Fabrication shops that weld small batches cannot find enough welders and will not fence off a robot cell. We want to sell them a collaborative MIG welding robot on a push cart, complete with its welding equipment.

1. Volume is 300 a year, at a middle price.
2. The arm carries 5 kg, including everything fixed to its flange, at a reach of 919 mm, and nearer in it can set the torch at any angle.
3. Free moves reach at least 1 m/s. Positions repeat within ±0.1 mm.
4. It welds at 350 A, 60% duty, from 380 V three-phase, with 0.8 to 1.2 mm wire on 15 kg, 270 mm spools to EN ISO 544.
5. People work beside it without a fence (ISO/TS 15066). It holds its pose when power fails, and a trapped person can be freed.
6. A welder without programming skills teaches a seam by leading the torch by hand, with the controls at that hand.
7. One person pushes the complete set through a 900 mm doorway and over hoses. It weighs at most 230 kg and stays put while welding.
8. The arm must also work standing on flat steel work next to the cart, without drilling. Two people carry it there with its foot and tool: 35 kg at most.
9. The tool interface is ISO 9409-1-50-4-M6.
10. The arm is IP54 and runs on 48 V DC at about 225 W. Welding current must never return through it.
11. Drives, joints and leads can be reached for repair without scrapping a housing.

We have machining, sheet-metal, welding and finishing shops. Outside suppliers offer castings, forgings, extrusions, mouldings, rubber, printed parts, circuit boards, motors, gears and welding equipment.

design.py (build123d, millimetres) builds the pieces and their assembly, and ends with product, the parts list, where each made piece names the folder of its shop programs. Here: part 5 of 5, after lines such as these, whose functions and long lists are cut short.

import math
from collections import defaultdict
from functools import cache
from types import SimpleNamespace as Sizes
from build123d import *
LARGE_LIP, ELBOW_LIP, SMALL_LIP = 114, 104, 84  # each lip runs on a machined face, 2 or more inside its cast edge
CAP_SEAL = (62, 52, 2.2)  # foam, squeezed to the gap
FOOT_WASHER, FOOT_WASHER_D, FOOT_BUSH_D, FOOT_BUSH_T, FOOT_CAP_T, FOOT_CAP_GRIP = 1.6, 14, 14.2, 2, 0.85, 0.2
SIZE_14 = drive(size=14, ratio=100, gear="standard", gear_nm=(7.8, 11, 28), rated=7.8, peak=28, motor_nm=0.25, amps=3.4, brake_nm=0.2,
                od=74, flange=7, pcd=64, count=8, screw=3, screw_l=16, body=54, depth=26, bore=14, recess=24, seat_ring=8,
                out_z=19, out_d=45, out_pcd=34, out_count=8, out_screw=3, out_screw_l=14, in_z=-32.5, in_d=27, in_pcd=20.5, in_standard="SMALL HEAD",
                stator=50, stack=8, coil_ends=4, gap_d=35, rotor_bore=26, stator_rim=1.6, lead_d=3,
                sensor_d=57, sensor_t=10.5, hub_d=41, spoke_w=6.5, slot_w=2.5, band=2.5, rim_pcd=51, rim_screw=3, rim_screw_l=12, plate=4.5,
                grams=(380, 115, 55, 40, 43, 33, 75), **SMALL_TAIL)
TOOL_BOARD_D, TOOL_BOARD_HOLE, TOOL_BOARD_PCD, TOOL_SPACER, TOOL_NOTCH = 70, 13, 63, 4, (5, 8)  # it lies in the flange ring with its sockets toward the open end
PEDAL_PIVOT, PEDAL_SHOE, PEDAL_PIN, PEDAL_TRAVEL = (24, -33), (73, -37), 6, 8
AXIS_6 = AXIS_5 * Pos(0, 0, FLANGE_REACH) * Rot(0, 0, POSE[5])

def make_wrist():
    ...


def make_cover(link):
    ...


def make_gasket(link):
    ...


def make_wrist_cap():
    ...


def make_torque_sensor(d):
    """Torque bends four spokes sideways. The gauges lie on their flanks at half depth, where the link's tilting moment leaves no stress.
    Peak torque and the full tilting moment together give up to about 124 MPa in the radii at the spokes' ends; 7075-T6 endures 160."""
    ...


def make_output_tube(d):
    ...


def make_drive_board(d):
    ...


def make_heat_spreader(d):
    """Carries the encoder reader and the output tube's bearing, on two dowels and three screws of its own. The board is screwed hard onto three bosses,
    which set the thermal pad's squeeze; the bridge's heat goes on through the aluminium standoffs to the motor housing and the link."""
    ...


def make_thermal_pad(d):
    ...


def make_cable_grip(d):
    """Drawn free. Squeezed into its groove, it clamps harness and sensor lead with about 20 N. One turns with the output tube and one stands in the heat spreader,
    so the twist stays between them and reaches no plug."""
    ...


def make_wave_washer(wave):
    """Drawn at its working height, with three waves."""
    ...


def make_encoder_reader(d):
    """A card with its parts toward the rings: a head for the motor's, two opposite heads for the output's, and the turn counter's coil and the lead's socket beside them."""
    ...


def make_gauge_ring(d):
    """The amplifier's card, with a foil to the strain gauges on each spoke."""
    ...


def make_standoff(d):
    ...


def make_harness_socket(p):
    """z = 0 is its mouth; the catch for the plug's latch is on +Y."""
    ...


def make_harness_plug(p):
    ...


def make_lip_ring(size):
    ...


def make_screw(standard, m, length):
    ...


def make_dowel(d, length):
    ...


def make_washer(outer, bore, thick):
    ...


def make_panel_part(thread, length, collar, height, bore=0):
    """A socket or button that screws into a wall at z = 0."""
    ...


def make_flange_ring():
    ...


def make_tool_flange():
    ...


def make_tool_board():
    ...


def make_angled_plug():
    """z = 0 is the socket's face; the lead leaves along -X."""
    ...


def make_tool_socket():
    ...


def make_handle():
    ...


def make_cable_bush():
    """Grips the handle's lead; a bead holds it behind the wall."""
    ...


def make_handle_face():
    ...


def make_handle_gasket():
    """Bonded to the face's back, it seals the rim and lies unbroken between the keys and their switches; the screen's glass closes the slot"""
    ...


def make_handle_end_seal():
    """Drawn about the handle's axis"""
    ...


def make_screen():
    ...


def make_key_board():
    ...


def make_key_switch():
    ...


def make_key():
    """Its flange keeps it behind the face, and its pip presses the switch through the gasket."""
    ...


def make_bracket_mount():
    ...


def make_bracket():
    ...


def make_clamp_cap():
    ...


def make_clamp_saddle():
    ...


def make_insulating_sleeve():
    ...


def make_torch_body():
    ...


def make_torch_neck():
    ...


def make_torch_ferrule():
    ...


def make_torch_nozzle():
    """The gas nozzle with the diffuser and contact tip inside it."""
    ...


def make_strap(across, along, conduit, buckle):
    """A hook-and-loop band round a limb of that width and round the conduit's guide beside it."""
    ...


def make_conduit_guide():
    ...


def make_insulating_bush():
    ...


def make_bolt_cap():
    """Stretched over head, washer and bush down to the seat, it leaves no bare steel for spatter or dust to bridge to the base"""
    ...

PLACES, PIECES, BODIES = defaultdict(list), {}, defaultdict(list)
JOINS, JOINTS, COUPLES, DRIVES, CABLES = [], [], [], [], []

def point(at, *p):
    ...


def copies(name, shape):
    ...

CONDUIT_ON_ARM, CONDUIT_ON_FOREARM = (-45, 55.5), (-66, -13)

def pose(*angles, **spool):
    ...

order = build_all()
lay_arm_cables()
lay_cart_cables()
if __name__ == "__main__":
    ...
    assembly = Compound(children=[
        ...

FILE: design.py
        *copies("Countersunk screw M2.5x10", make_screw("ISO10642", 2.5, 10)),  # Countersunk screw M2.5x10
        *copies("Countersunk screw M2x8", make_screw("ISO10642", 2, 8)),  # Countersunk screw M2x8
        *copies("Torque sensor 14", make_torque_sensor(SIZE_14)),  # Torque sensor 14
        *copies("Gauge ring 14", make_gauge_ring(SIZE_14)),  # Gauge ring 14
        *copies("Output tube 14", make_output_tube(SIZE_14)),  # Output tube 14
        *copies("Standoff M2.5x20", make_standoff(SIZE_14)),  # Standoff M2.5x20
        *copies("Encoder reader small", make_encoder_reader(SIZE_14)),  # Encoder reader small
        *copies("Drive board small", make_drive_board(SIZE_14)),  # Drive board small
        *copies("Wave washer 24", make_wave_washer(SIZE_14.wave)),  # Wave washer 24
        *copies("Heat spreader small", make_heat_spreader(SIZE_14)),  # Heat spreader small
        *copies("Thermal pad small", make_thermal_pad(SIZE_14)),  # Thermal pad small
        *copies("Cable grip small", make_cable_grip(SIZE_14)),  # Cable grip small
        *copies("Harness socket small", make_harness_socket(SIZE_14.plug)),  # Harness socket small
        *copies("Harness plug small", make_harness_plug(SIZE_14.plug)),  # Harness plug small
        *copies("Lip ring 84", make_lip_ring(SMALL_LIP)),  # Lip ring 84
        *copies("Small-head screw M3x16", make_screw("SMALL HEAD", 3, 16)),  # Small-head screw M3x16
        *copies("Screw M2.5x10", make_screw("ISO4762", 2.5, 10)),  # Screw M2.5x10
        *copies("Screw M3x14", make_screw("ISO4762", 3, 14)),  # Screw M3x14
        *copies("Set screw M2x8", make_screw("ISO4026", 2, 8)),  # Set screw M2x8
        *copies("Forearm gasket", make_gasket("forearm")),  # Forearm gasket
        *copies("Forearm cover", make_cover("forearm")),  # Forearm cover
        *copies("Wrist", make_wrist()),  # Wrist
        *copies("Wrist gasket", make_gasket("wrist")),  # Wrist gasket
        *copies("Wrist cover", make_cover("wrist")),  # Wrist cover
        *copies("Cap seal", make_washer(*CAP_SEAL)),  # Cap seal
        *copies("Wrist cap", make_wrist_cap()),  # Wrist cap
        *copies("Flange ring", make_flange_ring()),  # Flange ring
        *copies("Tool socket", make_tool_socket()),  # Tool socket
        *copies("Guide button", make_panel_part(8, 8, 13, 5)),  # Guide button
        *copies("Tool flange", make_tool_flange()),  # Tool flange
        *copies("Board spacer", make_washer(5, 2.7, TOOL_SPACER)),  # Board spacer
        *copies("Tool board", make_tool_board()),  # Tool board
        *copies("Screw M2.5x8", make_screw("ISO4762", 2.5, 8)),  # Screw M2.5x8
        *copies("Insulating bush", make_insulating_bush()),  # Insulating bush
        *copies("Foot washer", make_washer(FOOT_WASHER_D, 8.4, FOOT_WASHER)),  # Foot washer
        *copies("Screw M8x35", make_screw("ISO4762", 8, 35)),  # Screw M8x35
        *copies("Bolt cap", make_bolt_cap()),  # Bolt cap
        *copies("Dowel 6x12", make_dowel(6, 12)),  # Dowel 6x12
        *copies("Handle", make_handle()),  # Handle
        *copies("Handle face", make_handle_face()),  # Handle face
        *copies("Key board", make_key_board()),  # Key board
        *copies("Handle gasket", make_handle_gasket()),  # Handle gasket
        *copies("Handle end seal", make_handle_end_seal()),  # Handle end seal
        *copies("Screen", make_screen()),  # Screen
        *copies("Key switch", make_key_switch()),  # Key switch
        *copies("Yellow key", make_key()),  # Yellow key
        *copies("Blue key", make_key()),  # Blue key
        *copies("Orange key", make_key()),  # Orange key
        *copies("Green key", make_key()),  # Green key
        *copies("White key", make_key()),  # White key
        *copies("Cable bush", make_cable_bush()),  # Cable bush
        *copies("Tapping screw 2.2x6.5", make_screw("TAPPING", 2.2, 6.5)),  # Tapping screw 2.2x6.5
        *copies("Screw M6x16", make_screw("ISO4762", 6, 16)),  # Screw M6x16
        *copies("Countersunk screw M2.5x8", make_screw("ISO10642", 2.5, 8)),  # Countersunk screw M2.5x8
        *copies("Bracket mount", make_bracket_mount()),  # Bracket mount
        *copies("Bracket", make_bracket()),  # Bracket
        *copies("Screw M5x20", make_screw("ISO4762", 5, 20)),  # Screw M5x20
        *copies("Clamp saddle", make_clamp_saddle()),  # Clamp saddle
        *copies("Screw M5x12", make_screw("ISO4762", 5, 12)),  # Screw M5x12
        *copies("Torch body", make_torch_body()),  # Torch body
        *copies("Torch neck", make_torch_neck()),  # Torch neck
        *copies("Torch ferrule", make_torch_ferrule()),  # Torch ferrule
        *copies("Torch nozzle", make_torch_nozzle()),  # Torch nozzle
        *copies("Insulating sleeve", make_insulating_sleeve()),  # Insulating sleeve
        *copies("Clamp cap", make_clamp_cap()),  # Clamp cap
        *copies("Tool plug", make_angled_plug()),  # Tool plug
        *copies("Conduit guide", make_conduit_guide()),  # Conduit guide
        *copies("Arm strap", make_strap(94, 96, CONDUIT_ON_ARM, -75)),  # Arm strap
        *copies("Forearm strap", make_strap(88, 88, CONDUIT_ON_FOREARM, 0)),  # Forearm strap
    ])
    product = {
        "name": "Collaborative welding robot on a cart, 919 mm reach, 5 kg",
        "yearly": 300,
        "pieces": PIECES,
        "bodies": dict(BODIES),
        "joins": JOINS,
        "joints": JOINTS,
        "couples": COUPLES,
        "drives": DRIVES,
        "tools": [{"on": "Tool flange-1", "at": point(AXIS_6, 0, 0, 0), "payload_kg": 5}],
        # Three 48 V rails come from the controller's 750 W supply, and run with ground and the CAN pair in one harness from the foot socket through each output tube,
        #   from drive board to drive board. The bus has a crystal at each node, and ends in the controller and on the tool board.
        # Motor rail: 8 A breaker that passes 16 A for 2 s; it feeds only the bridges (orange lead; 20 A peak in the phases of axes 1 and 2, 12 A on axis 3,
        #   7 A on axes 4 and 5, 5.5 A on axis 6). A thermistor by each bridge and one in each winding (with the red lead) cut the current back.
        # Stop rail: 1 A slow fuse; it feeds only the brakes' choppers (red lead; 24 V 0.4 A to open, 12 V 0.2 A to hold) and the gate drivers' 12 V.
        # The pendant's two stop contacts make the controller ramp the axes down, and within 0.5 s its two contactors cut motor rail and stop rail, each by its own contacts.
        #   Nothing on a board joins the two rails, so what the motors feed back holds no brake open and no gate on, whatever a processor or transistor does.
        #   To free a person, the cabinet's key switch gives the stop rail back alone, and the pendant's enabling switch opens one chosen brake.
        #   Without mains, the cabinet's battery feeds controller, pendant and logic rail, and the stop rail through that key alone; it never feeds the motor rail.
        # Logic rail: 1 A fuse, not cut by the stop; each drive board makes 3.3 V from it for processor, encoder reader and torque sensor (grey leads).
        # The tool board makes 24 V 0.5 A from the logic rail for the tool socket and reads the guide button. The angled plug's lead takes 24 V and a guarded
        #   RS-485 pair of its own to the key board and screen, so the arm's bus never leaves the arm.
        # The welder takes 380 V by itself and gives 350 A, gas and 24 V 4 A to the feeder through the sleeved bundle; the conduit takes current, wire and gas
        #   to the torch, and the work lead returns the current. Gas passes only through bought units and their hoses, and the feeder's valve shuts it.
        # The controller starts the arc and sets current and feed over a lead at the rear.
        "cables": CABLES,
        "order": order,
        "show": [{"move": {"right castor pedal": PEDAL_TRAVEL, "left castor pedal": PEDAL_TRAVEL}, "seconds": 0.3},
                 {"move": pose(-22, 48, 55, -12, -160, 26), "seconds": 1.5}, {"move": pose(-22, 57, 61, -12, -165, 26), "seconds": 0.5},
                 {"move": pose(-6, 57, 71, -13, -179, 15, spool=-60), "seconds": 0.9, "steady": True}, {"move": pose(12, 60, 65, -12, -176, 4, spool=-120), "seconds": 0.9, "steady": True},
                 {"move": pose(34, 75, -91, -45, -60, -45), "seconds": 1.6}, {"move": pose(12, 75, -91, 20, -60, -90, spool=-190), "seconds": 1, "steady": True},
                 {"move": pose(0, 0, 0, 0, 0, 0), "seconds": 1.5}],
        # Volts, watts and IP are the arm's alone: handle, welder, feeder and controller have their own
        "spec": {"grams": 206000, "volts": 48, "watts": 225, "ip": 54, "mates": [["Tool flange-1", "PCD 50"]]},
    }
